An equipment hire company supplies glazing contractors who set large panes from outside a building. It needs a battery-powered vacuum glass lifter that hangs from a site crane's single hook and grips one face of the pane. One glazier guides it with both hands, pulling with up to 500 N. The other face goes against the building, so nothing may reach past the gripped face.

Panes arrive flat or on edge. The lifter must hold them upright and flat, and in quarter turns about their own centre, secured in each position. Sites are wet and dusty, and hirers treat equipment roughly, so wearing parts must be replaceable with ordinary tools. Release must take two separate actions. Loss of vacuum must be signalled even when the main battery is dead.

| Target | Limit |
|---|---|
| Rated load | 800 kg, at most 100 kg on any one suction pad |
| Safety, EN 13155 | two independent vacuum systems, each alone holding twice the rated load at a friction of 0.5; structure bears twice the load without yielding |
| Pane thickness | up to 40 mm |
| Pane's centre off the lifter's | up to 50 mm |
| Full-load panes | from 1.9 x 1.4 m; for bigger ones the grip spreads to at least 1.9 x 1.3 m |
| Small panes | down to 1.6 x 0.8 m, up to 300 kg |
| Depth from the glass, upright | 300 mm at most |
| Mass | 120 kg at most |
| Pumping on one charge | 30 minutes |
| Hold after power fails | 5 minutes |
| Weather | rain, -10 to 45 °C |
| Volume | 200 a year |
| Price ex works | about EUR 6,000 |

---

**1. What the pane does to the lifter**

The rated load is 800 x 9.81 = 7.85 kN. Flat, it pulls on the pads; upright, only friction holds it. A pane 50 mm off centre puts 7.85 x 0.05 = 0.39 kN m on the rotation lock. Every steel part must take twice the load.

**2. How many pads, and how large**

At 100 kg a pad, eight are the minimum. I use ten of 310 mm, five on each circuit. The lip encloses 302 mm, so at an alarm level of -70 kPa one pad pulls 0.0716 m² x 70 kPa = 5.0 kN.

- Flat, one circuit pulls 25.1 / 7.85 = 3.2 times the load. Its four diagonal pads, which balance about the hub, hold 2.6 times alone.
- Plumb, at a friction of 0.5, both hold 3.2 times, one only 1.6 times.

The second figure misses the factor of 2. Pads of 350 mm would just reach it with the pane plumb, but their plates add about 7 kg, and the six inner pads, now as little as 316 mm apart, would have to spread. I drew 310 mm and carry the shortfall into the check.

Each circuit serves one diagonal and one pad on the long axis, so either grips on both sides of the centre.

**3. A star, not a spine**

A single spine of 50 x 50 x 4 tube would gather five pads at the hub: 785 N x 2.92 m of summed levers = 2.29 kN m, or 241 MPa. Twice that passes the 355 MPa yield of S355. Diagonals at 33 degrees to the long axis share the moment. At the drain hole beside the boss each sees about 1.2 kN m and 140 MPa, or 165 MPa with the pane 50 mm off, even without the help of the index disc.

Arms of 40 x 40 x 4 plug into the diagonals. Pad holes at radii of 830, 1000 and 1090 mm change length and width together, from 1702 x 1214 to 2138 x 1497 mm over the pads. With 100 kg at the outermost hole, the arm reaches 126 MPa at its pin hole. For small panes the arms come out, and self-sealing couplings close their lines. Six pads remain, over 1382 x 668 mm.

Bonded stainless strips, 0.5 mm thick, take the wear in the sockets.

**4. Tilting in 300 mm of depth**

A C-hook over the pane would hang it plumb, but would reach past the gripped face. The hook therefore stays on the operator's side, and the pane leans. With the pin 735 mm above the hub and 157 to 227 mm from the glass, the lean is atan(157/735) to atan(227/735), or 12 to 17 degrees, and about 1.5 more for a 40 mm pane. Three holes in the lug choose it.

With a 40 mm pane 50 mm off centre, the load's line then passes up to 167 mm from the tilt axis, giving 1.31 kN m. An actuator at the lock's 75 mm radius would need 17.5 kN; price and battery rule it out. Tilt is by hand, and one pin locks it at either end.

The left link carries this moment. Where it meets the lift tube it is 64 mm wide and 12 mm thick: 1.31 kN m / 8.1 cm³ = 162 MPa, plus 5 MPa of tension. Twice that, 334 MPa, stays under yield.

**5. One lock for both motions**

The same spring plunger locks tilt and rotation. A lever climbs a 30 degree cam and parks in a notch after 140 degrees, in either direction, so one set of pieces suits both places. The 16 mm pin sees 17.5 kN / 200 mm² = 88 MPa in shear at the tilt. At the rotation lock, 120 mm from the axis, it sees 3.3 kN. Four holes give the quarter turns.

**6. A spindle that carries everything**

The pane's middle lies up to 153 mm from the nearer bush's centre: 7.85 x 0.153 = 1.20 kN m. The 45 mm spindle in 42CrMo4 bends at 136 MPa. Two bronze bushes with centres 70 mm apart take 25 and 17 kN; the worse pressure is 25,000 / (45 x 30) = 18.5 MPa, acceptable for slow turning by hand. A nipple greases both, and O-rings keep dust out.

Pump, tanks, valves and batteries all turn with the frame, so no hose or cable crosses the joint. They lie between the tubes, which keeps the lifter shallow.

**7. Vacuum that outlasts the battery**

Each circuit has a non-return valve and a 1.4 litre tank. The pump draws through a stand pipe from the tank's middle, so water stays below until drained. A yoke joins the two slide valves and moves only after its catch is pulled.

The pump stops at -78 kPa and restarts at -74 kPa. Two 3.4 Ah batteries feed its 4 A for a nominal 1.7 hours. Siren and lamp have their own fuse and a 9 V back-up battery, and come on unless the controller holds them off.

Hoses are 10 mm in push-in fittings, some clipped to the frame, those of the arms strapped to them. Cables enter the control box through sealed glands.

**8. Making 200 a year**

- Frame, carrier and lift bar: laser-cut plate and sawn tube, in S355 with an S235 handle, MAG-welded and zinc-plated. To hold the price I avoid casting patterns. Closed tubes have drain holes for plating liquor.
- Lugs: tenoned into the carrier disc and welded from behind, leaving the links' paths free of beads.
- Hub, spindle, studs and lock parts: turned; the lock's working faces are hardened, ground or both.
- Tanks: S235 sheet, welded, galvanised and powder-coated.
- Manifolds, gauge block and yoke: machined aluminium, anodised.
- Pad seals: EPDM moulded on to aluminium plates. At 2,000 a year they justify a mould.
- Control box and lid: sintered PA12; 200 a year do not repay an injection mould.
- Bought: shackle, sling, pump, filter, valves, gauges, fittings, batteries and fasteners.

**9. Assembly and service**

1. Weld and plate the frame, carrier and lift bar. Bore the hub when only its disc and ribs are on.
2. Press the spindle into the frame, its dowel into the spindle and the bushes into the hub.
3. Screw on manifolds, valves, pump, trays and tanks. Plates that bridge two tubes have one slot for weld scatter.
4. Fit batteries, control box, hoses, cables, frame pads and covers, in that order.
5. Put the carrier on the spindle; fit cap and screw.
6. Pin on the lift bar and fit both locks.
7. Plug in and pin the arms; hang their pads.
8. Fit the shackle, leak-test each circuit and proof-load upright and flat.

Pads come off with one nut and a hose, arms with one pin and a coupling. Bushes are pressed in and wear strips glued: renewing them with ordinary tools isn't shown, and a method has to be worked out.

**10. Check against the brief**

- Rated load, 100 kg a pad: met with a centred pane, at 80 kg each. With it 50 mm off at the short setting, a stiff pane puts about 102 kg on one pad: narrowly **missed**, to be tested. A sixth pad on each circuit must bring the mean down to 800 / 12 = 67 kg.
- Two independent systems: met, as the circuits' air lines meet only on the pump's side of their non-return valves.
- Each circuit holding twice the load: met flat with a centred pane (2.6); **missed** with it 50 mm off, when a stiff pane puts 0.34 of its weight on one pad: 5.0 / (0.34 x 7.85) = 1.9; **missed upright** (1.6 plumb, 1.4 hanging free, as the lean pulls the pane off the pads). Hanging free at a friction of 0.5, the factor holds up to about 575 kg; for 800 kg the pads must prove 0.74. With the long axis level, one circuit's centre of grip lies 107 mm to the side of the hub and lowers these figures; tests must include it. The six pads of a circuit must enclose 5 x 0.0716 x 2 / 1.4 = 0.51 m², so about 340 mm each; their places, balanced about the hub and good for the 50 mm, have to be worked out, and the mass may pass 120 kg.
- Structure at twice the load: to be tested. By calculation the left link (334 of 355 MPa), the diagonals (330 MPa) and the pad studs' shanks (293 MPa in C45) pass with little to spare. The studs' thread relief at the pad plate would see 2 x 981 N x 25 mm = 49 N m, about 570 MPa, unless the clamped hexagon carries it: tightening torque or a thicker thread has to be worked out. The new pads' places and the tilt screw's pull change the loads on diagonals and link, whose sums must be done again, with the lifter's own weight added. The carrier disc between hub and lugs, the lock pins and the welds rest on the proof load.
- 40 mm panes: met, as all parts stay on the gripped side. 50 mm offset: allowed for in frame, link and locks, to be tested; for the pads see above.
- Full-load panes: met, 1702 x 1214 mm at the short setting. Wide grip: met, 2138 x 1497 mm.
- Small panes: size met, 1382 x 668 mm. One circuit holds 300 kg 2.3 times, hanging free with the long axis upright. With it level, the grip's centre lies 179 mm to the side and the pane can turn about the long-axis pad. The other two then hold 2.5 kN x (0.83 + 0.32) / 0.536 = 5.4 kN, 1.8 times even plumb: **missed**, to be tested. The new pads' places must mend this too.
- Positions: every one is locked. Quarter turns are met, and flat from the front hook hole; upright is **missed** while the pane hangs free and leans. Tilt is unbalanced: a heavy pane's lock cannot be drawn until its lower edge is supported and the crane takes the moment off. Only light panes tilt free in the air. A middling one could swing on to someone once its pin is out, so a self-locking screw with a hand crank must drive the tilt; its size for 1.31 kN m, its mass and its price have to be worked out. A pane 50 mm off also turns by itself once the rotation pin is out, with 0.39 kN m, or 0.35 kN at an arm's end: the spindle needs a brake, which isn't in the model yet.
- Hand pull of 500 N: met, about 50 MPa of 355 in the handle's rib and, all on one grip, 500 N x 140 mm / 536 mm³ = 131 MPa of 235 in its bar.
- Depth: met as drawn, 250 mm, and 261 mm as the tilt lever swings past; the tilt screw, its crank and the brake must stay within 300 mm too.
- Mass: 105 to 112 kg by estimate as drawn. Twelve pad plates of 280 mm for ten of 250 mm add 10 kg, and more seals and studs, the tilt screw and the brake come on top. The limit of 120 kg will probably be **missed** unless the plates, 30 kg in all, are pocketed; to be weighed.
- Two-action release: met. Warning with the main battery dead: provided for, to be tested. The main switch silences it even with a pane on: a circuit that keeps it live under vacuum must be designed.
- 30 minutes' pumping: met nominally; to be tested at -10 °C.
- Five-minute hold, rain, dust, rough handling and temperature: to be tested.
- Wearing parts: met for the pads; open for bushes and wear strips (section 9).
- Price: not costed. Hand tilt, the shared lock, and cut and welded steel serve it.
- Volume: the chosen processes suit 200 a year.

The lean of 12 to 19 degrees with a centred pane remains. At full load, pushing the pane plumb would take at least 7.85 kN x 157 / 973 = 1.3 kN at the handle, more than the glazier's 500 N. A heavy pane is therefore set down on its lower edge first, and the crane helps to bring it plumb. Its top leans towards the building, so a pane 1.9 m high must stand at least 1.9 x sin 12° = 0.4 m clear of the wall for this, and leans again if lifted. How it gets from there to the wall has to be worked out before release. A question for the buyer: may panes lean until they stand? A higher hook pin would only lessen it.

The model that follows still has ten 310 mm pads and a free tilt. It can't be released until the twelve larger pads, the tilt screw and the brake are drawn in.

design.py (build123d, millimetres) builds the pieces and their assembly, and ends with product, the parts list, where each made piece names the folder of its shop programs. Its other words: bodies: what moves as one, the first standing still; joins: how the copies of a body hold; joints: a tree, each at 0 in the pose drawn; stops: copies that meet at the end of a range; followers: pushed along until they touch; springs: their two ends; cables: drawn only; order: each copy with the way it comes from, and how far; show: about six seconds of the product at work; stands: false if it is held, hung or bolted down; mounted: what a wall, door or bench holds; bends: pressed aside as the other moves; carries: the load of its use; yearly: how many are made in a year; spec: the ratings, loads, sizes and flows of such a product; drives: what moves each axis; tools: tool points with their payload. Part 1 of 4:

FILE: design.py
"""Crane-hung vacuum glass lifter: ten pads on two vacuum circuits, tilted and turned by hand."""
import math

from build123d import *


# Places on the lifter are (x, y, level): x to the right, y up from the hub, level from the glass toward the operator.
# Along a spoke they are (u, v, level): u out from the hub, v across it, anticlockwise.
SPREAD = 33  # of the diagonals, each side of the long axis
DIAGONALS = (90 - SPREAD, 90 + SPREAD, 270 - SPREAD, 270 + SPREAD)
GAP_SIDES = (1, -1, 1, -1)  # the side of each diagonal that faces the long axis

# Threads and holes
PITCH = {3: 0.5, 4: 0.7, 6: 1, 10: 1.5, 12: 1.75, 16: 2}
CLEAR = {4: 4.5, 6: 6.6, 16: 17}
PORT_D, PORT_PITCH, PORT_CORE = 13.16, 1.337, 11.8  # G1/4, ISO 228
PORT_THREAD, PORT_DEPTH, GALLERY = 9.5, 13, 9
RELIEF = 3  # width of a thread's relief
EDGE = 1  # lead-in chamfers
CENTRE_HOLE, CENTRE_POINT, DRILL_POINT = 4, 60, 118

# Frame
TUBE, TUBE_WALL, TUBE_CORNER = 50, 4, 8
TUBE_LOW, WALL_M = 55, 4  # a thread in one wall is as long as it is wide
DRAIN_D, DRAIN_AT = 8, 12  # lets rain and plating liquor out of each closed end
TUBE_MID, TUBE_TOP = TUBE_LOW + TUBE / 2, TUBE_LOW + TUBE
DIAGONAL_END, LONG_END, SHORT_END = 485, 665, 225
WEDGE_DEPTH = 30  # fills the corner between two diagonals, behind a long tube
SPARE_HOLE = 648  # takes the pin of an arm, once the centre pad is off
BOSS_D, BOSS_SPIGOT = 92, 76
PLATE = 10  # discs, cheeks and ribs
WELD_PLAY = 0.3
BRIDGE_SLOT = 9  # a plate that is screwed to two tubes takes up the welded frame's scatter in a slot
DISC_D, INDEX_D = 296, 290
INDEX_TOP = TUBE_TOP + PLATE
INDEX_R, INDEX_ANGLE = 120, -40
COVER_AT, LONG_COVER_AT, SHORT_COVER_AT = 200, (185, 300), 190  # cover spacers along the tubes
BOX_LUG_AT, TAB_AT, TAB_SCREWS = 250, (294, 372), (-10, 10)
UNDER_AT, TRAY_AT = (165, 230), (135, 207)  # screws of the pump and valve plates, and of the trays
LEAD_CLIP_AT, HOSE_CLIP_AT, SENSOR_CLIP_AT, TANK_CLIP_AT = (154, 176), (91, 121), 335, 380  # screws of the P-clips
P_CLIP_W, P_CLIP_T, P_CLIP_GAP, P_CLIP_BEND, P_CLIP_LEG, P_CLIP_HOLE = 10, 1.2, 0.2, 1, 8, 4.4

# Arms
ARM, ARM_START, ARM_END = 40, 342, 1110
ARM_HOLES = (830, 1000, 1090)  # pad settings: 1700 x 1210 to 2138 x 1497 over the pads
ARM_PIN_AT, ARM_PIN_D, ARM_PIN_HOLE, ARM_PIN_L, CLIP_AT, CLIP_WIRE = 462, 12, 12.2, 60, 54.5, 3
CLIP_LEG, CLIP_GRIP, CLIP_OUT, ARM_OUT = 20, 0.2, 28, 150
STRIP_SPAN, STRIP_W, STRIP_T, STRIP_HOLE = (ARM_START + 2, DIAGONAL_END - 1), 22, 0.5, 13  # four, on their glue, leave an arm about 0.7 of play in its socket
STRAP_AT, STRAP_W, STRAP_T = (700, 720, 725, 840), 25, 2

# Pads
PAD_D, PAD_PLATE_D, PAD_PLATE_T, PAD_BACK = 310, 250, 15, 25
PAD_FACE = PAD_BACK - PAD_PLATE_T
OUTER_R, INNER_R, CENTRE_R = ARM_HOLES[1], 329, 536
PAD_PORT_R, SCREEN_D, SCREEN_T = 85, 20, 2
SEAL_SKIN, LIP, LIP_W = 3, 3, 4
RIB_RADII, RIB_W, RIB_LOW, RIB_GAP, RIB_CENTRE = (45, 65, 85, 105), 8, 2, 10, 28
BLEED_W, BLEED_LEVEL = 4, 4  # notches in the inner ring
PAD_FLOAT = 6
STUD_D, STUD_HOLE, STUD_GUIDE, STUD_HEX, STUD_M, STUD_THREAD, STUD_TIP = 16, 16.5, 20, 27, 12, 16, 19
STUD_POCKET = 2  # room for the stud's tip in the seal
PAD_SPRING = dict(wire=2.2, outer=26, active_coils=3, free_length=30, fitted_length=22)
WASHERS = {3: (3.2, 7, 0.5), 4: (4.3, 9, 0.8), 10: (10.5, 30, 2.5), 12: (13, 24, 2.5)}  # ISO 7089 and ISO 7093: bore, outside, thickness
SEALING_WASHER = (4.3, 12, 2)
LOCK_NUTS = {4: (7, 3.2, 5), 10: (16, 8.4, 11.4), 12: (18, 10.8, 14.4)}

# Rotation
SPINDLE_D, SPINDLE_SEAT, SPINDLE_HEAD, SPINDLE_HEAD_T = 45, 46, 60, 8
RUN, PRESS = 0.05, 0.07  # play of a journal, interference of a seat
SPINDLE_RUN = 0.15  # the bushes close by 0.06 as they are pressed in
BUSH_D, BUSH_L, BUSH_FLANGE, BUSH_FLANGE_T = 53, 30, 64, 3
HUB_D, HUB_SPIGOT, HUB_L, HUB_MOUTH, HUB_MOUTH_DEPTH = 76, 72, 114, 66, 14
HUB_LOW = INDEX_TOP + BUSH_FLANGE_T
DISC_TOP = HUB_LOW + PLATE
BUSH_SEAT = HUB_LOW + HUB_L - HUB_MOUTH_DEPTH
END_PLAY = 0.3
SPINDLE_TOP = BUSH_SEAT + BUSH_FLANGE_T + END_PLAY
CAP_D, CAP_RIM, CAP_BOSS, CAP_T, CAP_FLOOR, CAP_RECESS = HUB_MOUTH - 0.4, 12, 46, 17, 11, 25
CAP_M, CAP_SCREW_L, CAP_THREAD, CAP_DRILL = 16, 40, 33, 40
CAP_RING, CAP_GROOVE_AT, CAP_GROOVE_W, FOOT_RING = (61, 3), 3, 4, (64, 4)  # dust seals
DOWEL_D, DOWEL_L, DOWEL_R, DOWEL_IN = 6, 16, 16, 10
GREASE_M, GREASE_THREAD, GREASE_ANGLE = 6, 5.5, 300  # a DIN 71412 nipple fills the room between the bushes
GREASE_HEX, GREASE_HEX_H, GREASE_HEAD, GREASE_BEAD, GREASE_GROOVE_W, GREASE_GROOVE_DEPTH = 7, 3, 7.5, 6.5, 4, 1

# Tilt: outlines are (level, y), those of the cheeks, ears and links from the pivot
PIVOT_LEVEL, PIVOT_Y, PIVOT_D = 158, 70, 20
FOOT = DISC_TOP - PIVOT_LEVEL
CLEAR_LEVEL = 136  # all that stands still stays in front of this, beyond the disc
BACK = CLEAR_LEVEL - PIVOT_LEVEL
CHEEK_X, FORK_GAP, LINK_T = HUB_D / 2, 2, 12
LINK_X = CHEEK_X + PLATE + FORK_GAP
EAR_X = LINK_X + LINK_T + FORK_GAP
LOCK_R, SECTOR_R, CHEEK_R, EAR_R, LINK_R = 75, 92, 30, 26, 29
CHEEK_FOOT, SECTOR_FOOT, EAR_FOOT = (-PIVOT_Y, 50), (-100, 66), (-65, 42)
TENON_L, TENON_DEPTH = 70, 6  # each lug stands in a slot of the disc, and is welded there from behind
HEEL, LINK_TOP, LINK_CRANK, LINK_LAND = 42, 285, (105, 170), 9
PIVOT_BUSH_D, PIVOT_BUSH_FLANGE, PIVOT_BUSH_WALL = 23, 30, 1.5
PIVOT_HEAD, PIVOT_HEAD_T, PIVOT_FLATS, PIVOT_M, PIVOT_THREAD = 30, 8, 24, 10, 17
PIVOT_GRIP = EAR_X + PLATE - CHEEK_X + 2 * WELD_PLAY
BAR_W, BAR_DEPTH, BAR_BACK, BAR_LOW, BAR_HIGH = 2 * LINK_X, 60, 165, 203, 695
LUG_T, LUG_LOW, LUG_HIGH, LUG_BACK, LUG_FRONT, LUG_CORNER = 15, 575, 768, 133, 250, 20
LUG_SLOT, LUG_SHOULDER, LUG_PROUD = LUG_T + 0.4, 700, 8
HOOK_Y, HOOK_LEVELS, HOOK_HOLE = 735, (157, 192, 227), 20
STOP_RIB_TOP, STOP_RIB_NOSE, RIB_FOOT, RIB_FRONT = 222, 195, 144, 200
POST, POST_WALL, POST_CORNER, POST_BACK, POST_SPAN, HANDLE_RIB_END = 40, 3, 6, 185, (-260, -117), -195
HANDLE_D, HANDLE_WALL, HANDLE_L, HANDLE_Y, HANDLE_HOLE = 21.3, 2, 415, -238, 21.5
GRIP_D, GRIP_L, GRIP_END = 30, 105, 5

# Shackle and sling
SHACKLE_WIRE, SHACKLE_JAW, SHACKLE_EYE, SHACKLE_BOW, SHACKLE_INSIDE, SHACKLE_WAIST = 16, 27, 40, 43, 60, 25
SHACKLE_PIN, SHACKLE_PITCH, SHACKLE_HEX, SHACKLE_NUT = 19, 2.54, 27, 12
CROWN = SHACKLE_PIN / 2 + SHACKLE_INSIDE + SHACKLE_WIRE / 2
TWIST = 15  # of the shackle in the sling's bight
SLING_L, SLING_W, SLING_NECK, SLING_T, SLING_TAPER, SLING_BIGHT = 480, 55, 20, 7, 160, 10.5

# Locks: the same cam plunger serves tilt and rotation
LOCK_D, LOCK_L, LOCK_M, LOCK_PITCH, LOCK_NOSE, LOCK_FLATS, LOCK_FLATS_L = 30, 58, 24, 1.5, PLATE, 27, 10
LOCK_COLLAR, SLEEVE_NUT_HEX, SLEEVE_NUT_T = 17, 36, 12  # a thin nut holds the sleeve with its cam turned as drawn
LOCK_PIN, LOCK_STEM, LOCK_TIP, LOCK_SHOULDER, LOCK_TOP, LOCK_TRAVEL = 16, 12, 22, 12, 60, 12
INDEX_HOLE, SECTOR_HOLE, STEM_RUN = 17, 16.5, 0.08
LOCK_SPRING = dict(wire=1.2, outer=15.2, active_coils=6, free_length=38, fitted_length=25)
LOCK_FLOOR = LOCK_SHOULDER + LOCK_SPRING["fitted_length"]
CAM_BORE, CAM_FLOOR, CAM_SLOPE, CAM_TURN, CAM_NOTCH = 24, 44, 30, 140, 0.5
LEVER_D, LEVER_M, LEVER_L, LEVER_THREAD, KNOB_D, KNOB_FLAT = 8, 6, 80, 10, 25, 15
LEVER_HOLE, LEVER_TAIL, LEVER_GROOVE, LEVER_GROOVE_W, LEVER_RELIEF = 8.1, 7, 7.2, 4.2, 2
SET_M, SET_L = 4, 6
LEVER_LEVEL = LOCK_L - LOCK_TRAVEL + LEVER_D / 2
TILT_LEVER_LEAN, TURN_LEVER_ANGLE = 15, 235
LOCK_LEAD = 0.2  # the tilt lock drops in this much before a stop is met

# Covers
SPACER_L, SPACER_HEX, COVER_T, COVER_CORNER = 20, 10, 3, 8
COVER_LEVEL = TUBE_TOP + SPACER_L
COVER_BORE, COVER_R, NOTCH_U, NOTCH_V = DISC_D / 2 + 5, 326, 296, 33
UPPER_COVER_EDGE = ((258, 195), (229, 30), (249, -194))
LOWER_COVER_EDGE = ((-240, -20), (-251, -104), (-176, -205))
LOWER_COVER_TAIL = ((-40, -328), (-30, -205), (14, -205))

# Vacuum tanks: (u, v) beside the lower diagonals
TANK_LOW, TANK_HIGH, TANK_T, TANK_BEND = 45, 122, 3, 3
TANK_V, TANK_END, TANK_START = (TUBE / 2, 168), 408, (270, 232)
TANK_MID, TANK_WALL_H = (TANK_LOW + TANK_HIGH) / 2, TANK_HIGH - TANK_LOW - 2 * TANK_T
TANK_SLANT = math.degrees(math.atan2(TANK_START[0] - TANK_START[1], TANK_V[1] - TANK_V[0]))
PORT_PLATE_T, TANK_PORTS = 8, (280, 322, 358, 392)  # outlet, non-return valve, transmitter, drain
STAND_D, STAND_WALL, STAND_L = 21.3, 2, 65  # the pump draws from the tank's middle
TAB_W, TAB_L, TAB_T = 36, 40, 6
TAB_HOLE = 5.5  # leaves the screws play once the tank is coated and lies against its tube

# Manifolds and fittings
MANIFOLD_L, MANIFOLD_H, MANIFOLD_T, MANIFOLD_AT, MANIFOLD_AXIS = 110, 40, 25, 285, 11
MANIFOLD_PORTS, MANIFOLD_SCREWS = (-35, 0, 35), ((-17.5, 12.5), (17.5, -12.5))
HOSE_D, HOSE_IN, STUB, BORE = 10, 20, 7, 7.5
FITTING_HEX, FITTING_HEX_H, FITTING_BODY, FITTING_L, ELBOW_AXIS, ELBOW_REACH = 17, 5.5, 16, 24, 16.5, 27
COUPLER_D, COUPLER_L, COUPLER_PLUG, CHECK_L, NIPPLE_L, EXTENSION_L = 22, 36, 24, 24, 12, 60
SENSOR_D, SENSOR_L, SENSOR_CABLE = 20, 46, 5

# Slide valves and gauges: (u, v) beside the upper left diagonal
BRACKET_T = 6
GAUGE_U, GAUGE_V, VALVE_V = 174, (68, 146), (68, 106)
GAUGE_D, GAUGE_DEPTH, GAUGE_NECK, GAUGE_THREAD = 62, 27.5, 8, 11
DIAL_D, DIAL_SWEEP, WORKING_VACUUM = 54, 270, 0.75  # bar
POINTER_TURN = DIAL_SWEEP * WORKING_VACUUM
BLOCK_U, BLOCK_V, BLOCK_H = (159, 194), (46, 170), 35
BLOCK_SCREWS, BLOCK_THREAD, BLOCK_DRILL, GAUGE_TAP = ((187, 93), (187, 121)), 15, 19, 13
SPANNER_ROOM = 39  # round the elbows under the block
VALVE_U = BLOCK_U[1] + EXTENSION_L
VALVE_HEX_L, VALVE_D, VALVE_TRAVEL, SLEEVE_D, SLEEVE_L, SLEEVE_NECK = 10, 16, 10, 30, 30, 22
YOKE_T, YOKE_V, YOKE_STEP, YOKE_GAP, YOKE_TOP = 16, (53, 146), 121, 1, 17
VALVE_L = 2 * VALVE_HEX_L + VALVE_TRAVEL + SLEEVE_L + YOKE_T
YOKE_U = VALVE_U + VALVE_L - VALVE_HEX_L - YOKE_T / 2
CATCH_V, CATCH_M, CATCH_PIN, CATCH_THREAD, CATCH_TRAVEL = 135, 10, 5, 17, 5
CATCH_SLOT = (8, 6)  # across and along the stroke

# Pump and filter: (u, v) beside the upper right diagonal
PUMP_AT, PUMP_CASE, PUMP_HEAD, MOTOR_D, MOTOR_L = (200, -140), 50, 25, 48, 80
PUMP_FEET, MOUNT_D, MOUNT_H = ((-15, -12), (15, -12), (-15, 90), (15, 90)), 15, 15
MOUNT_PLATE, MOUNT_STUD, PUMP_PLATE_T = 1.5, 10, 4
PUMP_SLOT_ANGLE = 60  # the slot at the short tube points between the plate's other two screws
FILTER_HEAD, BOWL_D, BOWL_L, TWIN_PITCH = 40, 34, 50, 19
BOWL_TURN = -135  # the bowl points down both with the pane upright and with it flat

# Batteries
BATTERY, BATTERY_X, BATTERY_TOP = (134, 67, 60), sum(TRAY_AT) / 2, 102  # 12 V 3.4 Ah
TRAY_T, TRAY_W, TRAY_HIGH, TRAY_LIP = 2, 76, 52, 20
TRAY_LOW = BATTERY_TOP - BATTERY[2] - TRAY_T
BATTERY_Y = TRAY_W - TRAY_T - 0.5 - BATTERY[1] / 2
TERMINAL_X, TERMINAL_Y, PLUG_LEVEL = 55, 24, 113
SOCKET, SOCKET_U, SOCKET_SCREWS = (48, 36, 16), 435, 9.5  # two-pole 50 A connector

# Control box: (u, v) beside the lower right diagonal
BOX_AT, BOX_L, BOX_W, BOX_H, BOX_CORNER = (286, -96), 114, 78, 39, 6
BOX_WALL, BOX_FLOOR, LID_T, LID_LIP = 2.5, 3, 2.5, 8
GASKET_T, GASKET_GAP, LID_POST, LID_STOP = 2, 1.4, 9, 5
LID_SCREWS, BOARD_SCREWS, PILOT = (102, 66), (50, 52), 2.3
BOX_SCREWS, BRACKET_EAR, BRACKET_FOOT = (-16, 16), 12, 24
GLAND_V, GLAND_LEVEL, GLAND_M, GLAND_PITCH, GLAND_L, GLAND_THREAD = (23, 0, -23), 15, 12, 1.5, 21, 8
BOARD_L, BOARD_W, BOARD_T, BOARD_LEVEL, BOARD_CORNER, BOARD_HOLE = 84, 62, 1.6, 11, 2, 3.2
TERMINALS_X, LID_PLUG, PLUG_PITCH, WIRE_D = 36, (12, 26.5), 2.5, 1.4
SWITCH_AT, SWITCH_HOLE, SWITCH_DEPTH, SWITCH_TABS = (34, -14), 15, 19, 3.5
LAMPS, PIPE_D = [(11 + 5.5 * k, 12) for k in range(4)], 3  # three for the charge, one for the tanks' vacuum
ALARM_LAMP, ALARM_PIPE_D, PIPE_L, PIPE_PLAY = (14, 3), 8, 28, 0.2
SIREN_AT, SIREN_D, SIREN_H, SIREN_COLLAR = (-11, 17), 32, 16, 10
SOUND_HOLE, SOUND_PITCH, VENT_D, VENT_T = 3, 4.2, 16, 0.3
CELL_W, CELL_T, CELL_CASE, CELL_L, CELL_CORNER, CELL_AT = 26.5, 17.5, 46.2, 51.7, 2.2, (-30, -18)  # 9 V block with its clip
FINGER_W, FINGER_T, FINGER_BARB, NEST_PLAY = 20, 2, 0.75, 0.2
CABLE_D = 6

UP, DOWN = (Align.CENTER, Align.CENTER, Align.MIN), (Align.CENTER, Align.CENTER, Align.MAX)


# Shared features
def polar(radius, angle):
    return radius * math.cos(math.radians(angle)), radius * math.sin(math.radians(angle))


def on_spoke(angle, u, v):
    """(x, y) of a place along a spoke."""
    return tuple(a + b for a, b in zip(polar(u, angle), polar(v, angle + 90)))


def facing(origin, out, along=None):
    """A place whose z points out, and whose x points along."""
    return Plane(origin, x_dir=along, z_dir=out).location


def half_section(points):
    """(radius, height) corners, to be revolved about z."""
    with BuildSketch(Plane.XZ) as section:
        Polygon(*points, align=None)
    return section.sketch


def rounded(points, radius):
    """A polygon with all its corners rounded."""
    with BuildSketch() as outline:
        Polygon(*points, align=None)
        fillet(outline.vertices(), radius)
    return outline.sketch


def box_section(width, height, wall, corner, start):
    with BuildSketch(Plane.YZ.offset(start)) as section:
        RectangleRounded(width, height, corner)
        RectangleRounded(width - 2 * wall, height - 2 * wall, corner - wall, mode=Mode.SUBTRACT)
    return section.sketch


def hexagon(flats, level=0):
    with BuildSketch(Plane.XY.offset(level)) as outline:
        RegularPolygon(flats / 2, 6, major_radius=False)
    return outline.sketch


def round_bar(d, low, high, mode=Mode.ADD):
    with Locations((0, 0, low)):
        Cylinder(d / 2, high - low, align=UP, mode=mode)


def bore(d, low, high):
    round_bar(d, low, high, Mode.SUBTRACT)


def groove(d, low, high, outer):
    revolve(half_section([(d / 2, low), (outer / 2, low), (outer / 2, high), (d / 2, high)]), Axis.Z, mode=Mode.SUBTRACT)


def drill(holes, point=None):
    """Each hole is (mouth, the way it faces, diameter, depth); it ends flat, or in a point of that angle."""
    for mouth, out, d, depth in holes:
        tip = depth + (d / 2 / math.tan(math.radians(point / 2)) if point else 0)
        corners = [(0, 0), (d / 2, 0), *([(d / 2, -depth)] if depth else []), (0, -tip)]
        place = facing(mouth, out)
        revolve(place * half_section(corners), Axis(mouth, out), mode=Mode.SUBTRACT)


def port(mouth, out, thread=PORT_THREAD, depth=PORT_DEPTH):
    """The holes of a G1/4 port."""
    return [(mouth, out, PORT_D, thread), (mouth, out, PORT_CORE, depth)]


def spanner_flats(flats, low, high):
    with Locations((flats, 0, low), (-flats, 0, low)):
        Box(flats, 2 * flats, high - low, align=UP, mode=Mode.SUBTRACT)


def root(m, pitch):
    """Diameter of a thread's relief."""
    return round(m - 1.4 * pitch, 1)


def thread_end(m, shoulder, length):
    """(radius, height) corners of a threaded end, from its shoulder to its chamfered tip."""
    lead = 1.5 * EDGE if m > 6 else EDGE
    return [(m / 2, shoulder), (m / 2, shoulder + length - math.copysign(lead, length)), (m / 2 - lead, shoulder + length)]


# Frame
def through(u, d, size=TUBE):
    return (u, 0, size / 2), (0, 0, 1), d, size


def in_top(u):
    return (u, 0, TUBE / 2), (0, 0, 1), WALL_M, TUBE_WALL


def in_bottom(u, d=WALL_M):
    return (u, 0, -TUBE / 2), (0, 0, -1), d, TUBE_WALL


def in_side(u, side, level=0, m=WALL_M):
    return (u, side * TUBE / 2, level), (0, side, 0), m, TUBE_WALL


LONG_START = TUBE / 2 / math.tan(math.radians(SPREAD / 2))
BOSS_DRAIN = in_bottom(BOSS_D / 2 + DRAIN_AT, DRAIN_D)
SOCKET_HOLES = [BOSS_DRAIN, through(INNER_R, STUD_HOLE), through(ARM_PIN_AT, ARM_PIN_HOLE)]
UPPER_DIAGONAL_HOLES = [*SOCKET_HOLES, *map(in_bottom, HOSE_CLIP_AT + UNDER_AT)]
LOWER_DIAGONAL_HOLES = [*SOCKET_HOLES, *map(in_top, (*LEAD_CLIP_AT, BOX_LUG_AT)), *(in_top(u + a) for u in TAB_AT for a in TAB_SCREWS),
                        in_bottom(TANK_CLIP_AT), *(in_side(SOCKET_U, -1, s * SOCKET_SCREWS, 3) for s in (1, -1))]
LONG_TUBE_HOLES = [in_bottom(LONG_START + DRAIN_AT, DRAIN_D), through(CENTRE_R, STUD_HOLE), through(SPARE_HOLE, ARM_PIN_HOLE),
                   in_top(LONG_COVER_AT[1]), in_top(SENSOR_CLIP_AT), *(in_side(MANIFOLD_AT + a, s, -s * b) for a, b in MANIFOLD_SCREWS for s in (1, -1))]
SHORT_TUBE_HOLES = [BOSS_DRAIN, in_top(LEAD_CLIP_AT[0]), in_bottom(SHORT_COVER_AT), *(in_side(u, s) for u in TRAY_AT for s in (1, -1))]
ARM_TUBE_HOLES = [through(ARM_PIN_AT, ARM_PIN_HOLE, ARM), *(through(u, STUD_HOLE, ARM) for u in ARM_HOLES)]


def frame_tube(start, end, holes, beside=None):
    """A spoke, coped where it reaches the boss, and trimmed to the spokes that lie at an angle beside it."""
    with BuildPart() as tube:
        extrude(box_section(TUBE, TUBE, TUBE_WALL, TUBE_CORNER, start), amount=end - start, dir=(1, 0, 0))
        Cylinder(BOSS_D / 2, TUBE, mode=Mode.SUBTRACT)
        for angle in (beside, -beside) if beside else ():
            Box(2 * end, TUBE, TUBE, rotation=(0, 0, angle), mode=Mode.SUBTRACT)
        drill(holes)
    return tube.part


def make_upper_diagonal():
    return frame_tube(0, DIAGONAL_END, UPPER_DIAGONAL_HOLES)


def make_lower_diagonal():
    return frame_tube(0, DIAGONAL_END, LOWER_DIAGONAL_HOLES)


def make_long_tube():
    return frame_tube(LONG_START, LONG_END, LONG_TUBE_HOLES)


def make_wedge():
    with BuildPart() as wedge:
        with BuildSketch(), Locations(Location((LONG_START - WEDGE_DEPTH / 2, 0), 90)):
            Trapezoid(TUBE, WEDGE_DEPTH, 90 - SPREAD)
        extrude(amount=TUBE / 2, both=True)
    return wedge.part


def make_short_tube():
    return frame_tube(0, SHORT_END, SHORT_TUBE_HOLES, 90 - SPREAD)


BOSS_OUTSIDE = [(BOSS_D / 2, 0), (BOSS_D / 2, TUBE), (BOSS_SPIGOT / 2, TUBE), (BOSS_SPIGOT / 2, TUBE + PLATE - EDGE / 2), (BOSS_SPIGOT / 2 - EDGE / 2, TUBE + PLATE)]
BOSS_INSIDE = [(SPINDLE_SEAT / 2 + EDGE, 0), (SPINDLE_SEAT / 2, EDGE), (SPINDLE_SEAT / 2, TUBE + PLATE)]


def make_centre_boss():
    with BuildPart() as boss:
        revolve(half_section(BOSS_OUTSIDE + BOSS_INSIDE[::-1]), Axis.Z)
    return boss.part


def make_index_disc():
    with BuildPart() as disc:
        with BuildSketch():
            Circle(INDEX_D / 2)
            Circle((BOSS_SPIGOT + WELD_PLAY) / 2, mode=Mode.SUBTRACT)
            with PolarLocations(INDEX_R, 4, INDEX_ANGLE):
                Circle(INDEX_HOLE / 2, mode=Mode.SUBTRACT)
        extrude(amount=PLATE)
    return disc.part


SPINDLE_L, SEAT_L = SPINDLE_TOP - TUBE_LOW, TUBE + PLATE - EDGE
SPINDLE_OUTSIDE = [(SPINDLE_HEAD / 2 - EDGE, -SPINDLE_HEAD_T), (SPINDLE_HEAD / 2, EDGE - SPINDLE_HEAD_T), (SPINDLE_HEAD / 2, 0),
                   ((SPINDLE_SEAT + PRESS) / 2, 0), ((SPINDLE_SEAT + PRESS) / 2, SEAT_L - 2 * EDGE), ((SPINDLE_D - SPINDLE_RUN) / 2, SEAT_L),
                   ((SPINDLE_D - SPINDLE_RUN) / 2, SPINDLE_L - EDGE), ((SPINDLE_D - SPINDLE_RUN) / 2 - EDGE, SPINDLE_L)]


def make_spindle():
    with BuildPart() as spindle:
        revolve(half_section([(0, -SPINDLE_HEAD_T), *SPINDLE_OUTSIDE, (0, SPINDLE_L)]), Axis.Z)
        bore(CAP_M, SPINDLE_L - CAP_THREAD, SPINDLE_L)
        drill([((0, 0, SPINDLE_L), (0, 0, 1), CAP_M - PITCH[CAP_M], CAP_DRILL), ((DOWEL_R, 0, SPINDLE_L), (0, 0, 1), DOWEL_D, DOWEL_IN + 1)], DRILL_POINT)
    return spindle.part


CAP_OUTSIDE = [(CAP_D / 2 - EDGE, 0), (CAP_D / 2, EDGE), (CAP_D / 2, CAP_RIM - EDGE), (CAP_D / 2 - EDGE, CAP_RIM),
               (CAP_BOSS / 2, CAP_RIM), (CAP_BOSS / 2, CAP_T - EDGE), (CAP_BOSS / 2 - EDGE, CAP_T)]
CAP_DOWEL_DEPTH = DOWEL_L - DOWEL_IN + 1


def make_spindle_cap():
    with BuildPart() as cap:
        revolve(half_section([(0, 0), *CAP_OUTSIDE, (0, CAP_T)]), Axis.Z)
        groove(CAP_RING[0], CAP_GROOVE_AT, CAP_GROOVE_AT + CAP_GROOVE_W, CAP_D)
        bore(CLEAR[CAP_M], 0, CAP_T)
        bore(CAP_RECESS, CAP_FLOOR, CAP_T)
        drill([((DOWEL_R, 0, 0), (0, 0, -1), DOWEL_D + 0.1, CAP_DOWEL_DEPTH)], DRILL_POINT)
    return cap.part


def make_arm():
    with BuildPart() as arm:
        extrude(box_section(ARM, ARM, TUBE_WALL, TUBE_CORNER, ARM_START), amount=ARM_END - ARM_START, dir=(1, 0, 0))
        drill(ARM_TUBE_HOLES)
    return arm.part


def make_wear_strip():
    """Its round nose leads it into the socket."""
    with BuildPart() as strip:
        with BuildSketch() as outline:
            with Locations((STRIP_SPAN[0], 0)):
                Rectangle(STRIP_SPAN[1] - STRIP_SPAN[0], STRIP_W, align=(Align.MIN, Align.CENTER))
            fillet(outline.vertices().group_by(Axis.X)[0], STRIP_W / 4)
            with Locations((ARM_PIN_AT, 0)):
                Circle(STRIP_HOLE / 2, mode=Mode.SUBTRACT)
        extrude(amount=STRIP_T)
    return strip.part


# Pads
def make_pad_plate():
    with BuildPart() as plate:
        round_bar(PAD_PLATE_D, PAD_FACE, PAD_BACK)
        drill([((0, 0, PAD_BACK), (0, 0, 1), STUD_M, PAD_PLATE_T), ((PAD_PORT_R, 0, PAD_BACK), (0, 0, 1), PORT_D, PAD_PLATE_T)])
    return plate.part


SEAL_BACK = [(PAD_PLATE_D / 2, PAD_BACK - 1), (PAD_PLATE_D / 2 + 4, PAD_BACK - 1), (PAD_PLATE_D / 2 + 8, PAD_BACK - 3), (PAD_D / 2, LIP)]


def make_pad_seal():
    rim, lip, skin = PAD_PLATE_D / 2, PAD_D / 2, PAD_FACE - SEAL_SKIN
    skirt = [*SEAL_BACK, (lip, 0), (lip - LIP_W, 0)]
    safety_ring = [(rim + 13, PAD_FACE), (rim + 11, PAD_FACE), (rim + 9, 1), (rim + 6, 1), (rim + 4, skin)]
    with BuildPart() as seal:
        revolve(half_section([(0, skin), (0, PAD_FACE), (rim, PAD_FACE), *skirt, *safety_ring]), Axis.Z)
        with PolarLocations(rim + 7, 4):  # through these the pump draws on all that the lip encloses
            Box(RIB_GAP, BLEED_W, BLEED_LEVEL, align=UP, mode=Mode.SUBTRACT)
        round_bar(2 * RIB_CENTRE, RIB_LOW, skin)
        for k, radius in enumerate(RIB_RADII):  # ribs carry the glass; the air passes through their gaps
            with BuildSketch(Plane.XY.offset(RIB_LOW)):
                Circle(radius + RIB_W / 2)
                Circle(radius - RIB_W / 2, mode=Mode.SUBTRACT)
                with PolarLocations(radius, 4, 45 * k):
                    Rectangle(2 * RIB_W, RIB_GAP, mode=Mode.SUBTRACT)
            extrude(amount=skin - RIB_LOW)
        drill([((PAD_PORT_R, 0, PAD_FACE), (0, 0, 1), SCREEN_D, PAD_FACE)])
        bore(STUD_M, PAD_FACE - STUD_POCKET, PAD_FACE)  # the rubber closes the stud's thread off from the vacuum
    return seal.part


def stud_levels(tube):
    """Top of the hexagon, the stop shoulder and the washer's shoulder, from the pad plate's back."""
    under = TUBE_MID - tube / 2 - PAD_BACK
    return under - PAD_SPRING["fitted_length"], under - PAD_FLOAT, under + tube


def stud_shank(tube):
    collar, stop, top = stud_levels(tube)
    return [(STUD_GUIDE / 2, collar), (STUD_GUIDE / 2, stop), (STUD_D / 2, stop), (STUD_D / 2, top - EDGE / 2), (STUD_D / 2 - EDGE / 2, top),
            *thread_end(STUD_M, top, STUD_TIP)]


STUD_FOOT = thread_end(STUD_M, 0, -STUD_THREAD)[::-1]


def pad_stud(tube):
    """Its foot goes into the pad plate with thread lock."""
    collar, _, top = stud_levels(tube)
    with BuildPart() as stud:
        revolve(half_section([(0, -STUD_THREAD), *STUD_FOOT, (STUD_GUIDE / 2, 0), *stud_shank(tube), (0, top + STUD_TIP)]), Axis.Z)
        for low in (-RELIEF, top):
            groove(root(STUD_M, PITCH[STUD_M]), low, low + RELIEF, STUD_GUIDE)
        extrude(hexagon(STUD_HEX), amount=collar)
        drill([((0, 0, top + STUD_TIP), (0, 0, 1), CENTRE_HOLE, 0)], CENTRE_POINT)
    return stud.part


def make_frame_pad_stud():
    return pad_stud(TUBE)


def make_arm_pad_stud():
    return pad_stud(ARM)


def coil(spring):
    with BuildPart() as tube:
        round_bar(spring["outer"], 0, spring["fitted_length"])
        bore(spring["outer"] - 2 * spring["wire"], 0, spring["fitted_length"])
    return tube.part


def make_pad_spring():
    return coil(PAD_SPRING)


# Carrier
HUB_OUTSIDE = [(HUB_SPIGOT / 2, 0), (HUB_SPIGOT / 2, PLATE), (HUB_D / 2, PLATE), (HUB_D / 2, HUB_L - EDGE), (HUB_D / 2 - EDGE, HUB_L)]
HUB_FLOOR = HUB_L - HUB_MOUTH_DEPTH
HUB_INSIDE = [(BUSH_D / 2 + EDGE, 0), (BUSH_D / 2, EDGE), (BUSH_D / 2, HUB_FLOOR - EDGE), (BUSH_D / 2 + EDGE, HUB_FLOOR),
              (HUB_MOUTH / 2, HUB_FLOOR), (HUB_MOUTH / 2, HUB_L - 2 * EDGE), (HUB_MOUTH / 2 + EDGE, HUB_L)]

GREASE_HOLE = ((*polar(HUB_D / 2, GREASE_ANGLE), HUB_FLOOR / 2), (*polar(1, GREASE_ANGLE), 0), GREASE_M, (HUB_D - BUSH_D) / 2 + EDGE)


def make_hub():
    with BuildPart() as hub:
        revolve(half_section(HUB_OUTSIDE + HUB_INSIDE[::-1]), Axis.Z)
        drill([GREASE_HOLE])
    return hub.part


BUSH_OUTSIDE = [(BUSH_FLANGE / 2, -BUSH_FLANGE_T), (BUSH_FLANGE / 2, 0), ((BUSH_D + PRESS) / 2, 0),
                ((BUSH_D + PRESS) / 2, BUSH_L - 2 * EDGE), ((BUSH_D + PRESS) / 2 - EDGE / 2, BUSH_L)]
BUSH_INSIDE = [(SPINDLE_D / 2 + EDGE / 2, -BUSH_FLANGE_T), (SPINDLE_D / 2, EDGE / 2 - BUSH_FLANGE_T), (SPINDLE_D / 2, BUSH_L - EDGE), (SPINDLE_D / 2 + EDGE, BUSH_L)]


def make_hub_bush():
    """The groove lies at the side, off the line of the load, and leads grease on to the flange."""
    with BuildPart() as bush:
        revolve(half_section(BUSH_OUTSIDE + BUSH_INSIDE[::-1]), Axis.Z)
        Box(SPINDLE_D / 2 + GREASE_GROOVE_DEPTH, GREASE_GROOVE_W, 2 * BUSH_L, align=(Align.MIN, Align.CENTER, Align.CENTER), mode=Mode.SUBTRACT)
    return bush.part


def make_carrier_disc():
    with BuildPart() as disc:
        with BuildSketch():
            Circle(DISC_D / 2)
            Circle((HUB_SPIGOT + WELD_PLAY) / 2, mode=Mode.SUBTRACT)
            with Locations(polar(INDEX_R, INDEX_ANGLE)):
                Circle(LOCK_M / 2, mode=Mode.SUBTRACT)
            with Locations(*[(side * (x + PLATE / 2), PIVOT_Y) for x in (CHEEK_X, EAR_X) for side in (1, -1)]):
                Rectangle(PLATE + WELD_PLAY, TENON_L + WELD_PLAY, mode=Mode.SUBTRACT)
        extrude(amount=PLATE)
    return disc.part


# The lugs have fillets only on the sides away from the links: no bead lies where a link runs and its heel lands
TENON = [(FOOT, TENON_L / 2), (FOOT - TENON_DEPTH, TENON_L / 2), (FOOT - TENON_DEPTH, -TENON_L / 2), (FOOT, -TENON_L / 2)]


def pivot_lug(radius, foot):
    """A lug that stands on the carrier disc, round about the pivot."""
    def touch(y, way):
        angle = math.degrees(math.atan2(y, FOOT)) + way * math.degrees(math.acos(radius / math.hypot(FOOT, y)))
        return polar(radius, angle)
    low, high = touch(foot[0], 1), touch(foot[1], -1)
    with BuildPart() as lug:
        with BuildSketch():
            with BuildLine():
                Polyline(high, (FOOT, foot[1]), *TENON, (FOOT, foot[0]), low)
                ThreePointArc(low, (radius, 0), high)
            make_face()
            Circle(PIVOT_D / 2, mode=Mode.SUBTRACT)
        extrude(amount=PLATE)
    return lug.part


def make_cheek():
    return pivot_lug(CHEEK_R, CHEEK_FOOT)


def make_ear():
    return pivot_lug(EAR_R, EAR_FOOT)


SECTOR_HOLES = [(LOCK_LEAD, LOCK_R), (LOCK_R, LOCK_LEAD)]  # upright and flat


def make_tilt_sector():
    top, front = (BACK, math.sqrt(SECTOR_R ** 2 - BACK ** 2)), polar(SECTOR_R, -14)
    with BuildPart() as sector:
        with BuildSketch():
            with BuildLine():
                Polyline(top, (BACK, SECTOR_FOOT[1] + PLATE), (FOOT, SECTOR_FOOT[1]), *TENON, (FOOT, SECTOR_FOOT[0]), (FOOT + PLATE, SECTOR_FOOT[0]), front)
                ThreePointArc(front, polar(SECTOR_R, 45), top)
            make_face()
            Circle(PIVOT_D / 2, mode=Mode.SUBTRACT)
            with Locations(*SECTOR_HOLES):
                Circle(SECTOR_HOLE / 2, mode=Mode.SUBTRACT)
        extrude(amount=PLATE)
    return sector.part


def make_stop_rib():
    """Its nose meets the lift tube when the pane is upright."""
    with BuildPart() as rib:
        with BuildSketch():
            Polygon((DISC_TOP, HUB_D / 2), (RIB_FRONT, HUB_D / 2), (BAR_BACK, STOP_RIB_NOSE), (BAR_BACK, STOP_RIB_TOP),
                    (CLEAR_LEVEL + PLATE, STOP_RIB_TOP), (CLEAR_LEVEL, STOP_RIB_NOSE), (CLEAR_LEVEL, RIB_FOOT + PLATE), (DISC_TOP, RIB_FOOT), align=None)
        extrude(amount=PLATE)
    return rib.part


def make_handle_rib():
    with BuildPart() as rib:
        with BuildSketch():
            Polygon((DISC_TOP, -HUB_D / 2), (DISC_TOP, -RIB_FOOT), (POST_BACK - PLATE, HANDLE_RIB_END), (POST_BACK, HANDLE_RIB_END),
                    (POST_BACK, POST_SPAN[1] + PLATE), (RIB_FRONT + PLATE, -HUB_D / 2), align=None)
        extrude(amount=PLATE)
    return rib.part


def make_handle_post():
    with BuildPart() as post:
        extrude(box_section(POST, POST, POST_WALL, POST_CORNER, POST_SPAN[0]), amount=POST_SPAN[1] - POST_SPAN[0], dir=(1, 0, 0))
        drill([((HANDLE_Y, POST / 2, 0), (0, 1, 0), HANDLE_HOLE, POST)])
    return post.part


def make_handle_bar():
    with BuildPart() as bar:
        Cylinder(HANDLE_D / 2, HANDLE_L)
        Cylinder(HANDLE_D / 2 - HANDLE_WALL, HANDLE_L, mode=Mode.SUBTRACT)
    return bar.part


PIVOT_OUTSIDE = [(PIVOT_HEAD / 2 - EDGE, -PIVOT_HEAD_T), (PIVOT_HEAD / 2, EDGE - PIVOT_HEAD_T), (PIVOT_HEAD / 2, 0),
                 ((PIVOT_D - RUN) / 2, 0), ((PIVOT_D - RUN) / 2, PIVOT_GRIP - EDGE), ((PIVOT_D - RUN) / 2 - EDGE, PIVOT_GRIP),
                 *thread_end(PIVOT_M, PIVOT_GRIP, PIVOT_THREAD)]


def make_tilt_pin():
    with BuildPart() as pin:
        revolve(half_section([(0, -PIVOT_HEAD_T), *PIVOT_OUTSIDE, (0, PIVOT_GRIP + PIVOT_THREAD)]), Axis.Z)
        groove(root(PIVOT_M, PITCH[PIVOT_M]), PIVOT_GRIP, PIVOT_GRIP + RELIEF, PIVOT_D)
        spanner_flats(PIVOT_FLATS, -PIVOT_HEAD_T, -2 * EDGE)
    return pin.part


# Lift bar
def make_lift_tube():
    with BuildPart() as tube:
        extrude(box_section(BAR_W, BAR_DEPTH, TUBE_WALL, TUBE_CORNER, BAR_LOW), amount=BAR_HIGH - BAR_LOW, dir=(1, 0, 0))
        with BuildSketch():
            with Locations((BAR_HIGH, 0)):
                SlotCenterToCenter(2 * (BAR_HIGH - LUG_LOW), LUG_SLOT)
        extrude(amount=BAR_DEPTH, both=True, mode=Mode.SUBTRACT)
    return tube.part


def make_lifting_lug():
    with BuildPart() as lug:
        with BuildSketch() as outline:
            Polygon((BAR_BACK - LUG_PROUD, LUG_LOW), (BAR_BACK + BAR_DEPTH + LUG_PROUD, LUG_LOW), (LUG_FRONT, LUG_SHOULDER),
                    (LUG_FRONT, LUG_HIGH), (LUG_BACK, LUG_HIGH), (LUG_BACK, LUG_SHOULDER), align=None)
            fillet(outline.vertices().group_by(Axis.Y)[-1], LUG_CORNER)
            with Locations(*[(level, HOOK_Y) for level in HOOK_LEVELS]):
                Circle(HOOK_HOLE / 2, mode=Mode.SUBTRACT)
        extrude(amount=LUG_T)
    return lug.part


def fork_link(lock):
    """Its heel lands on the carrier disc when the pane is flat."""
    rear, front = BAR_BACK + LINK_LAND - PIVOT_LEVEL, BAR_BACK + BAR_DEPTH - LINK_LAND - PIVOT_LEVEL
    with BuildPart() as link:
        with BuildSketch() as outline:
            with BuildLine():
                Polyline((0, -LINK_R), (PLATE, FOOT), (HEEL, FOOT), (front, LOCK_R - LOCK_M), (front, LINK_TOP),
                         (rear, LINK_TOP), (rear, LINK_CRANK[1]), (BACK, LINK_CRANK[0]), (-LINK_R, 0))
                RadiusArc((-LINK_R, 0), (0, -LINK_R), -LINK_R)
            make_face()
            fillet(outline.vertices().group_by(Axis.Y)[-1], PLATE)
            Circle(PIVOT_BUSH_D / 2, mode=Mode.SUBTRACT)
            if lock:
                with Locations((0, LOCK_R)):
                    Circle(LOCK_M / 2, mode=Mode.SUBTRACT)
        extrude(amount=LINK_T)
    return link.part


def make_fork_link():
    return fork_link(False)


def make_lock_link():
    return fork_link(True)


# Locks
SLEEVE_OUTSIDE = [(LOCK_M / 2 - EDGE, -LOCK_NOSE), (LOCK_M / 2, EDGE - LOCK_NOSE), (LOCK_M / 2, LOCK_COLLAR), (LOCK_D / 2, LOCK_COLLAR), (LOCK_D / 2, LOCK_L)]
CAM_LOW = (CAM_BORE / 2, 0, LOCK_L - LOCK_TRAVEL)


def make_lock_sleeve():
    """The lever climbs the slanted rim, and drops into a notch in its top while the lock is to stay open. Both bores guide the pin."""
    with BuildPart() as sleeve:
        revolve(half_section([(0, -LOCK_NOSE), *SLEEVE_OUTSIDE, (0, LOCK_L)]), Axis.Z)
        groove(root(LOCK_M, LOCK_PITCH), LOCK_COLLAR - RELIEF, LOCK_COLLAR, LOCK_D)
        bore(LOCK_PIN, -LOCK_NOSE, LOCK_FLOOR)
        bore(LOCK_STEM, 0, LOCK_L)
        bore(CAM_BORE, CAM_FLOOR, LOCK_L)
        spanner_flats(LOCK_FLATS, LOCK_COLLAR, LOCK_COLLAR + LOCK_FLATS_L)
        with Locations(Location(CAM_LOW, (0, CAM_SLOPE, 0))):
            Box(2 * LOCK_D, 2 * LOCK_D, LOCK_D, align=UP, mode=Mode.SUBTRACT)
        with Locations(*(facing((0, 0, LOCK_L + LEVER_D / 2 - CAM_NOTCH), (*polar(1, turn), 0)) for turn in (CAM_TURN, -CAM_TURN))):
            Cylinder(LEVER_D / 2, LOCK_D, align=UP, mode=Mode.SUBTRACT)
    return sleeve.part


def lock_pin_outside(stock=0):
    head, stem = (LOCK_PIN - RUN) / 2, (LOCK_STEM - STEM_RUN) / 2
    return [(head - EDGE, -LOCK_TIP), (head + stock, 1.5 * (EDGE + stock) - LOCK_TIP), (head + stock, LOCK_SHOULDER), (stem + stock, LOCK_SHOULDER),
            (stem + stock, LOCK_TOP - EDGE - stock), (stem - EDGE, LOCK_TOP)]


def make_lock_pin():
    with BuildPart() as pin:
        revolve(half_section([(0, -LOCK_TIP), *lock_pin_outside(), (0, LOCK_TOP)]), Axis.Z)
        drill([((LOCK_STEM / 2, 0, LEVER_LEVEL), (1, 0, 0), LEVER_HOLE, LOCK_STEM), ((0, 0, LOCK_TOP), (0, 0, 1), SET_M, LOCK_TOP - LEVER_LEVEL)])
    return pin.part


LEVER_OUTSIDE = [(LEVER_D / 2 - EDGE / 2, -LEVER_TAIL), (LEVER_D / 2, EDGE / 2 - LEVER_TAIL), (LEVER_D / 2, LEVER_L), *thread_end(LEVER_M, LEVER_L, LEVER_THREAD)]


def make_lock_lever():
    """Its full section passes through the lock pin; a set screw in the groove keeps it there."""
    with BuildPart() as lever:
        revolve(half_section([(0, -LEVER_TAIL), *LEVER_OUTSIDE, (0, LEVER_L + LEVER_THREAD)]), Axis.Z)
        groove(LEVER_GROOVE, -LEVER_GROOVE_W / 2, LEVER_GROOVE_W / 2, LEVER_D)
        groove(root(LEVER_M, PITCH[LEVER_M]), LEVER_L, LEVER_L + LEVER_RELIEF, LEVER_D)
    return lever.part


def make_lock_spring():
    return coil(LOCK_SPRING)


# Covers
UPPER_SPACERS = [*(on_spoke(DIAGONALS[k], COVER_AT, 0) for k in (0, 1, 3)), (0, LONG_COVER_AT[1]), (SHORT_COVER_AT, 0)]
LOWER_SPACERS = [on_spoke(DIAGONALS[2], COVER_AT, 0), on_spoke(DIAGONALS[2], BOX_LUG_AT, 0), (0, -LONG_COVER_AT[0])]
NOTCH_END = math.sqrt(COVER_R ** 2 - NOTCH_V ** 2)


def on_bore(angle, v):
    return on_spoke(angle, math.sqrt(COVER_BORE ** 2 - v ** 2), v)


def make_upper_cover():
    right, left, _, low = DIAGONALS
    lap, far = 14, -TUBE / 2 - 3
    with BuildPart() as cover:
        with BuildSketch() as outline:
            with BuildLine():
                a = Polyline(on_bore(left, lap), on_spoke(left, NOTCH_U, lap), on_spoke(left, NOTCH_U, -NOTCH_V), on_spoke(left, NOTCH_END, -NOTCH_V))
                b = Polyline(on_spoke(right, NOTCH_END, NOTCH_V), on_spoke(right, NOTCH_U, NOTCH_V), on_spoke(right, NOTCH_U, -NOTCH_V),
                             on_spoke(right, NOTCH_END, -NOTCH_V), *UPPER_COVER_EDGE, on_spoke(low, NOTCH_U, NOTCH_V), on_spoke(low, NOTCH_U, far), on_bore(low, far))
                ThreePointArc(a @ 1, (0, COVER_R), b @ 0)
                ThreePointArc(b @ 1, (COVER_BORE, 0), a @ 0)
            make_face()
            fillet(outline.vertices(), COVER_CORNER)
            with Locations(*UPPER_SPACERS):
                Circle(CLEAR[6] / 2, mode=Mode.SUBTRACT)
        extrude(amount=COVER_T)
    return cover.part


def make_lower_cover():
    low = DIAGONALS[2]
    with BuildPart() as cover:
        with BuildSketch() as outline:
            with BuildLine():
                a = Polyline(on_bore(180, -LOWER_COVER_EDGE[0][1]), *LOWER_COVER_EDGE, on_spoke(low, NOTCH_U, -PLATE), on_spoke(low, NOTCH_U, NOTCH_V),
                             on_spoke(low, NOTCH_END, NOTCH_V), *LOWER_COVER_TAIL, on_bore(270, LOWER_COVER_TAIL[-1][0]))
                ThreePointArc(a @ 1, polar(COVER_BORE, low), a @ 0)
            make_face()
            fillet(outline.vertices(), COVER_CORNER)
            with Locations(*LOWER_SPACERS):
                Circle(CLEAR[6] / 2, mode=Mode.SUBTRACT)
        extrude(amount=COVER_T)
    return cover.part


# Vacuum tanks, 1.4 litres each; turned over, the same pieces make the left one
WALL_END = TANK_V[1] - PORT_PLATE_T
SLANT_LEG = (WALL_END - TANK_V[0] - TANK_T * math.sin(math.radians(TANK_SLANT))) / math.cos(math.radians(TANK_SLANT))
PORT_PLATE_START = TANK_START[1] + 2


def make_tank_wall():
    leg, inward = Vector(polar(SLANT_LEG, 90 + TANK_SLANT)), Vector(polar(TANK_T, TANK_SLANT))
    corner = Vector(TANK_START[0], TANK_V[0])
    inner_corner = corner + Vector(TANK_T * math.tan(math.radians(45 - TANK_SLANT / 2)), TANK_T)
    with BuildPart() as wall:
        with BuildSketch():
            with BuildLine():
                a = FilletPolyline(corner + leg, corner, (TANK_END, TANK_V[0]), (TANK_END, WALL_END), radius=TANK_BEND + TANK_T)
                b = FilletPolyline(corner + leg + inward, inner_corner, (TANK_END - TANK_T, TANK_V[0] + TANK_T), (TANK_END - TANK_T, WALL_END), radius=TANK_BEND)
                Line(corner + leg, corner + leg + inward)
                Line((TANK_END, WALL_END), (TANK_END - TANK_T, WALL_END))
            make_face()
        extrude(amount=TANK_WALL_H / 2, both=True)
    return wall.part


def make_tank_lid():
    with BuildPart() as lid:
        with BuildSketch() as outline:
            Polygon((TANK_START[0], TANK_V[0]), (TANK_END, TANK_V[0]), (TANK_END, TANK_V[1]), (TANK_START[1], TANK_V[1]), align=None)
            fillet(outline.vertices().group_by(Axis.Y)[0], TANK_BEND + TANK_T)
        extrude(amount=TANK_T)
    return lid.part

def make_tank_port_plate():
    with BuildPart() as plate:
        with BuildSketch():
            with Locations((PORT_PLATE_START, 0)):
                Rectangle(TANK_END - PORT_PLATE_START, TANK_WALL_H, align=(Align.MIN, Align.CENTER))
            with Locations(*[(u, 0) for u in TANK_PORTS]):
                Circle(PORT_D / 2, mode=Mode.SUBTRACT)
        extrude(amount=PORT_PLATE_T)
    return plate.part


def make_stand_pipe():
    with BuildPart() as pipe:
        round_bar(STAND_D, -STAND_L, 0)
        bore(STAND_D - 2 * STAND_WALL, -STAND_L, 0)
    return pipe.part


def make_tank_tab():
    with BuildPart() as tab:
        with BuildSketch() as outline:
            with Locations((0, TUBE / 2)):
                Rectangle(TAB_W, TAB_L, align=(Align.CENTER, Align.MAX))
            fillet(outline.vertices().group_by(Axis.Y)[0], COVER_CORNER)
            with Locations(*[(a, 0) for a in TAB_SCREWS]):
                Circle(TAB_HOLE / 2, mode=Mode.SUBTRACT)
        extrude(amount=TAB_T)
    return tab.part


# Manifolds, gauge block and valve yoke
def make_manifold():
    with BuildPart() as block:
        Box(MANIFOLD_L, MANIFOLD_H, MANIFOLD_T, align=UP)
        drill([((MANIFOLD_L / 2, 0, MANIFOLD_AXIS), (1, 0, 0), GALLERY, MANIFOLD_L)])
        for end in (1, -1):
            drill(port((end * MANIFOLD_L / 2, 0, MANIFOLD_AXIS), (end, 0, 0)))
        for x in MANIFOLD_PORTS:
            drill(port((x, 0, MANIFOLD_T), (0, 0, 1)))
        drill([((x, y, MANIFOLD_T), (0, 0, 1), CLEAR[WALL_M], MANIFOLD_T) for x, y in MANIFOLD_SCREWS])
    return block.part


BLOCK_GALLERIES = [((GAUGE_U, BLOCK_V[1], BLOCK_H / 2), (0, 1, 0), BLOCK_V[1] - VALVE_V[1] + 2),
                   *(((BLOCK_U[1], v, BLOCK_H / 2), (1, 0, 0), BLOCK_U[1] - GAUGE_U + 2) for v in VALVE_V)]


def make_gauge_block():
    """Two separate galleries, each joining a valve, a gauge and an outlet."""
    with BuildPart() as block:
        with Locations((sum(BLOCK_U) / 2, sum(BLOCK_V) / 2)):
            Box(BLOCK_U[1] - BLOCK_U[0], BLOCK_V[1] - BLOCK_V[0], BLOCK_H, align=UP)
        for v in GAUGE_V:
            drill(port((GAUGE_U, v, BLOCK_H), (0, 0, 1), GAUGE_TAP, BLOCK_H) + [((GAUGE_U, v, 0), (0, 0, -1), PORT_D, PORT_THREAD)])
        for mouth, out, depth in BLOCK_GALLERIES:
            drill(port(mouth, out))
            drill([(mouth, out, GALLERY, depth)], DRILL_POINT)
        drill([((u, v, 0), (0, 0, -1), 6, BLOCK_THREAD) for u, v in BLOCK_SCREWS])
        drill([((u, v, 0), (0, 0, -1), 6 - PITCH[6], BLOCK_DRILL) for u, v in BLOCK_SCREWS], DRILL_POINT)
    return block.part


YOKE_LOW = YOKE_GAP - BLOCK_H / 2
YOKE_EAR = YOKE_LOW + CATCH_THREAD


def make_valve_yoke():
    with BuildPart() as yoke:
        with BuildSketch() as outline:
            Polygon((YOKE_V[0], YOKE_LOW), (YOKE_V[1], YOKE_LOW), (YOKE_V[1], YOKE_EAR), (YOKE_STEP, YOKE_EAR), (YOKE_STEP, YOKE_TOP), (YOKE_V[0], YOKE_TOP), align=None)
            fillet([v for v in outline.vertices() if v.Y > YOKE_LOW + 1 and v.X < YOKE_V[1] - 1], 4.5)
            with Locations(*[(v, 0) for v in VALVE_V]):
                Circle(SLEEVE_NECK / 2, mode=Mode.SUBTRACT)
        extrude(amount=YOKE_T / 2, both=True)
        drill([((v, YOKE_TOP, 0), (0, 1, 0), SET_M, YOKE_TOP) for v in VALVE_V] + [((CATCH_V, YOKE_EAR, 0), (0, 1, 0), CATCH_M, CATCH_THREAD)])
    return yoke.part


def make_valve_plate():
    """Carries the gauge block; the catch drops into its tongue while the valves stand at suction."""
    near, far, tongue = BLOCK_U[0] - 7, BLOCK_U[1] + 28, 12
    with BuildPart() as plate:
        with BuildSketch():
            add(rounded([(near, -18), (UNDER_AT[1] + 14, -18), (UNDER_AT[1] + 14, 20), (far, 60), (far, CATCH_V - tongue), (YOKE_U + tongue, CATCH_V - tongue),
                         (YOKE_U + tongue, CATCH_V + tongue), (near, CATCH_V + tongue)], 6))
            with Locations(*[(u, 0) for u in UNDER_AT]):
                Circle(CLEAR[WALL_M] / 2, mode=Mode.SUBTRACT)
            with Locations(*BLOCK_SCREWS):
                Circle(CLEAR[6] / 2, mode=Mode.SUBTRACT)
            with Locations(*[(near, v) for v in GAUGE_V]):  # open to the edge, for the elbows' spanner
                SlotCenterToCenter(2 * (GAUGE_U - near), SPANNER_ROOM, mode=Mode.SUBTRACT)
            with Locations((YOKE_U, CATCH_V)):
                SlotOverall(*CATCH_SLOT, rotation=90, mode=Mode.SUBTRACT)
        extrude(amount=BRACKET_T)
    return plate.part


PUMP_PLATE_SCREWS = [*((u, 0) for u in UNDER_AT), polar(SHORT_COVER_AT, -DIAGONALS[0])]
PUMP_MOUNTS = [(PUMP_AT[0] + x, PUMP_AT[1] + y) for x, y in PUMP_FEET]


def make_pump_plate():
    with BuildPart() as plate:
        with BuildSketch():
            add(rounded([(150, 18), (150, -70), (88, -148), (92, -174), (228, -165), (245, 18)], COVER_CORNER))
            with Locations(*PUMP_PLATE_SCREWS[:2], *PUMP_MOUNTS):
                Circle(CLEAR[WALL_M] / 2, mode=Mode.SUBTRACT)
            with Locations(PUMP_PLATE_SCREWS[2]):
                SlotOverall(BRIDGE_SLOT, CLEAR[WALL_M], rotation=PUMP_SLOT_ANGLE, mode=Mode.SUBTRACT)
        extrude(amount=PUMP_PLATE_T)
    return plate.part


def make_battery_tray():
    t = TRAY_T
    with BuildPart() as tray:
        with BuildSketch(Plane.YZ):
            with BuildLine():
                FilletPolyline((0, TRAY_HIGH), (0, 0), (-TRAY_W - t, 0), (-TRAY_W - t, TRAY_LIP), radius=2 * t)
                FilletPolyline((-t, TRAY_HIGH), (-t, t), (-TRAY_W, t), (-TRAY_W, TRAY_LIP), radius=t)
                Line((0, TRAY_HIGH), (-t, TRAY_HIGH))
                Line((-TRAY_W - t, TRAY_LIP), (-TRAY_W, TRAY_LIP))
            make_face()
        extrude(amount=BATTERY[0] / 2, both=True)
        drill([((u - BATTERY_X, 0, TUBE_MID - TRAY_LOW), (0, 1, 0), CLEAR[WALL_M], t) for u in TRAY_AT])
    return tray.part
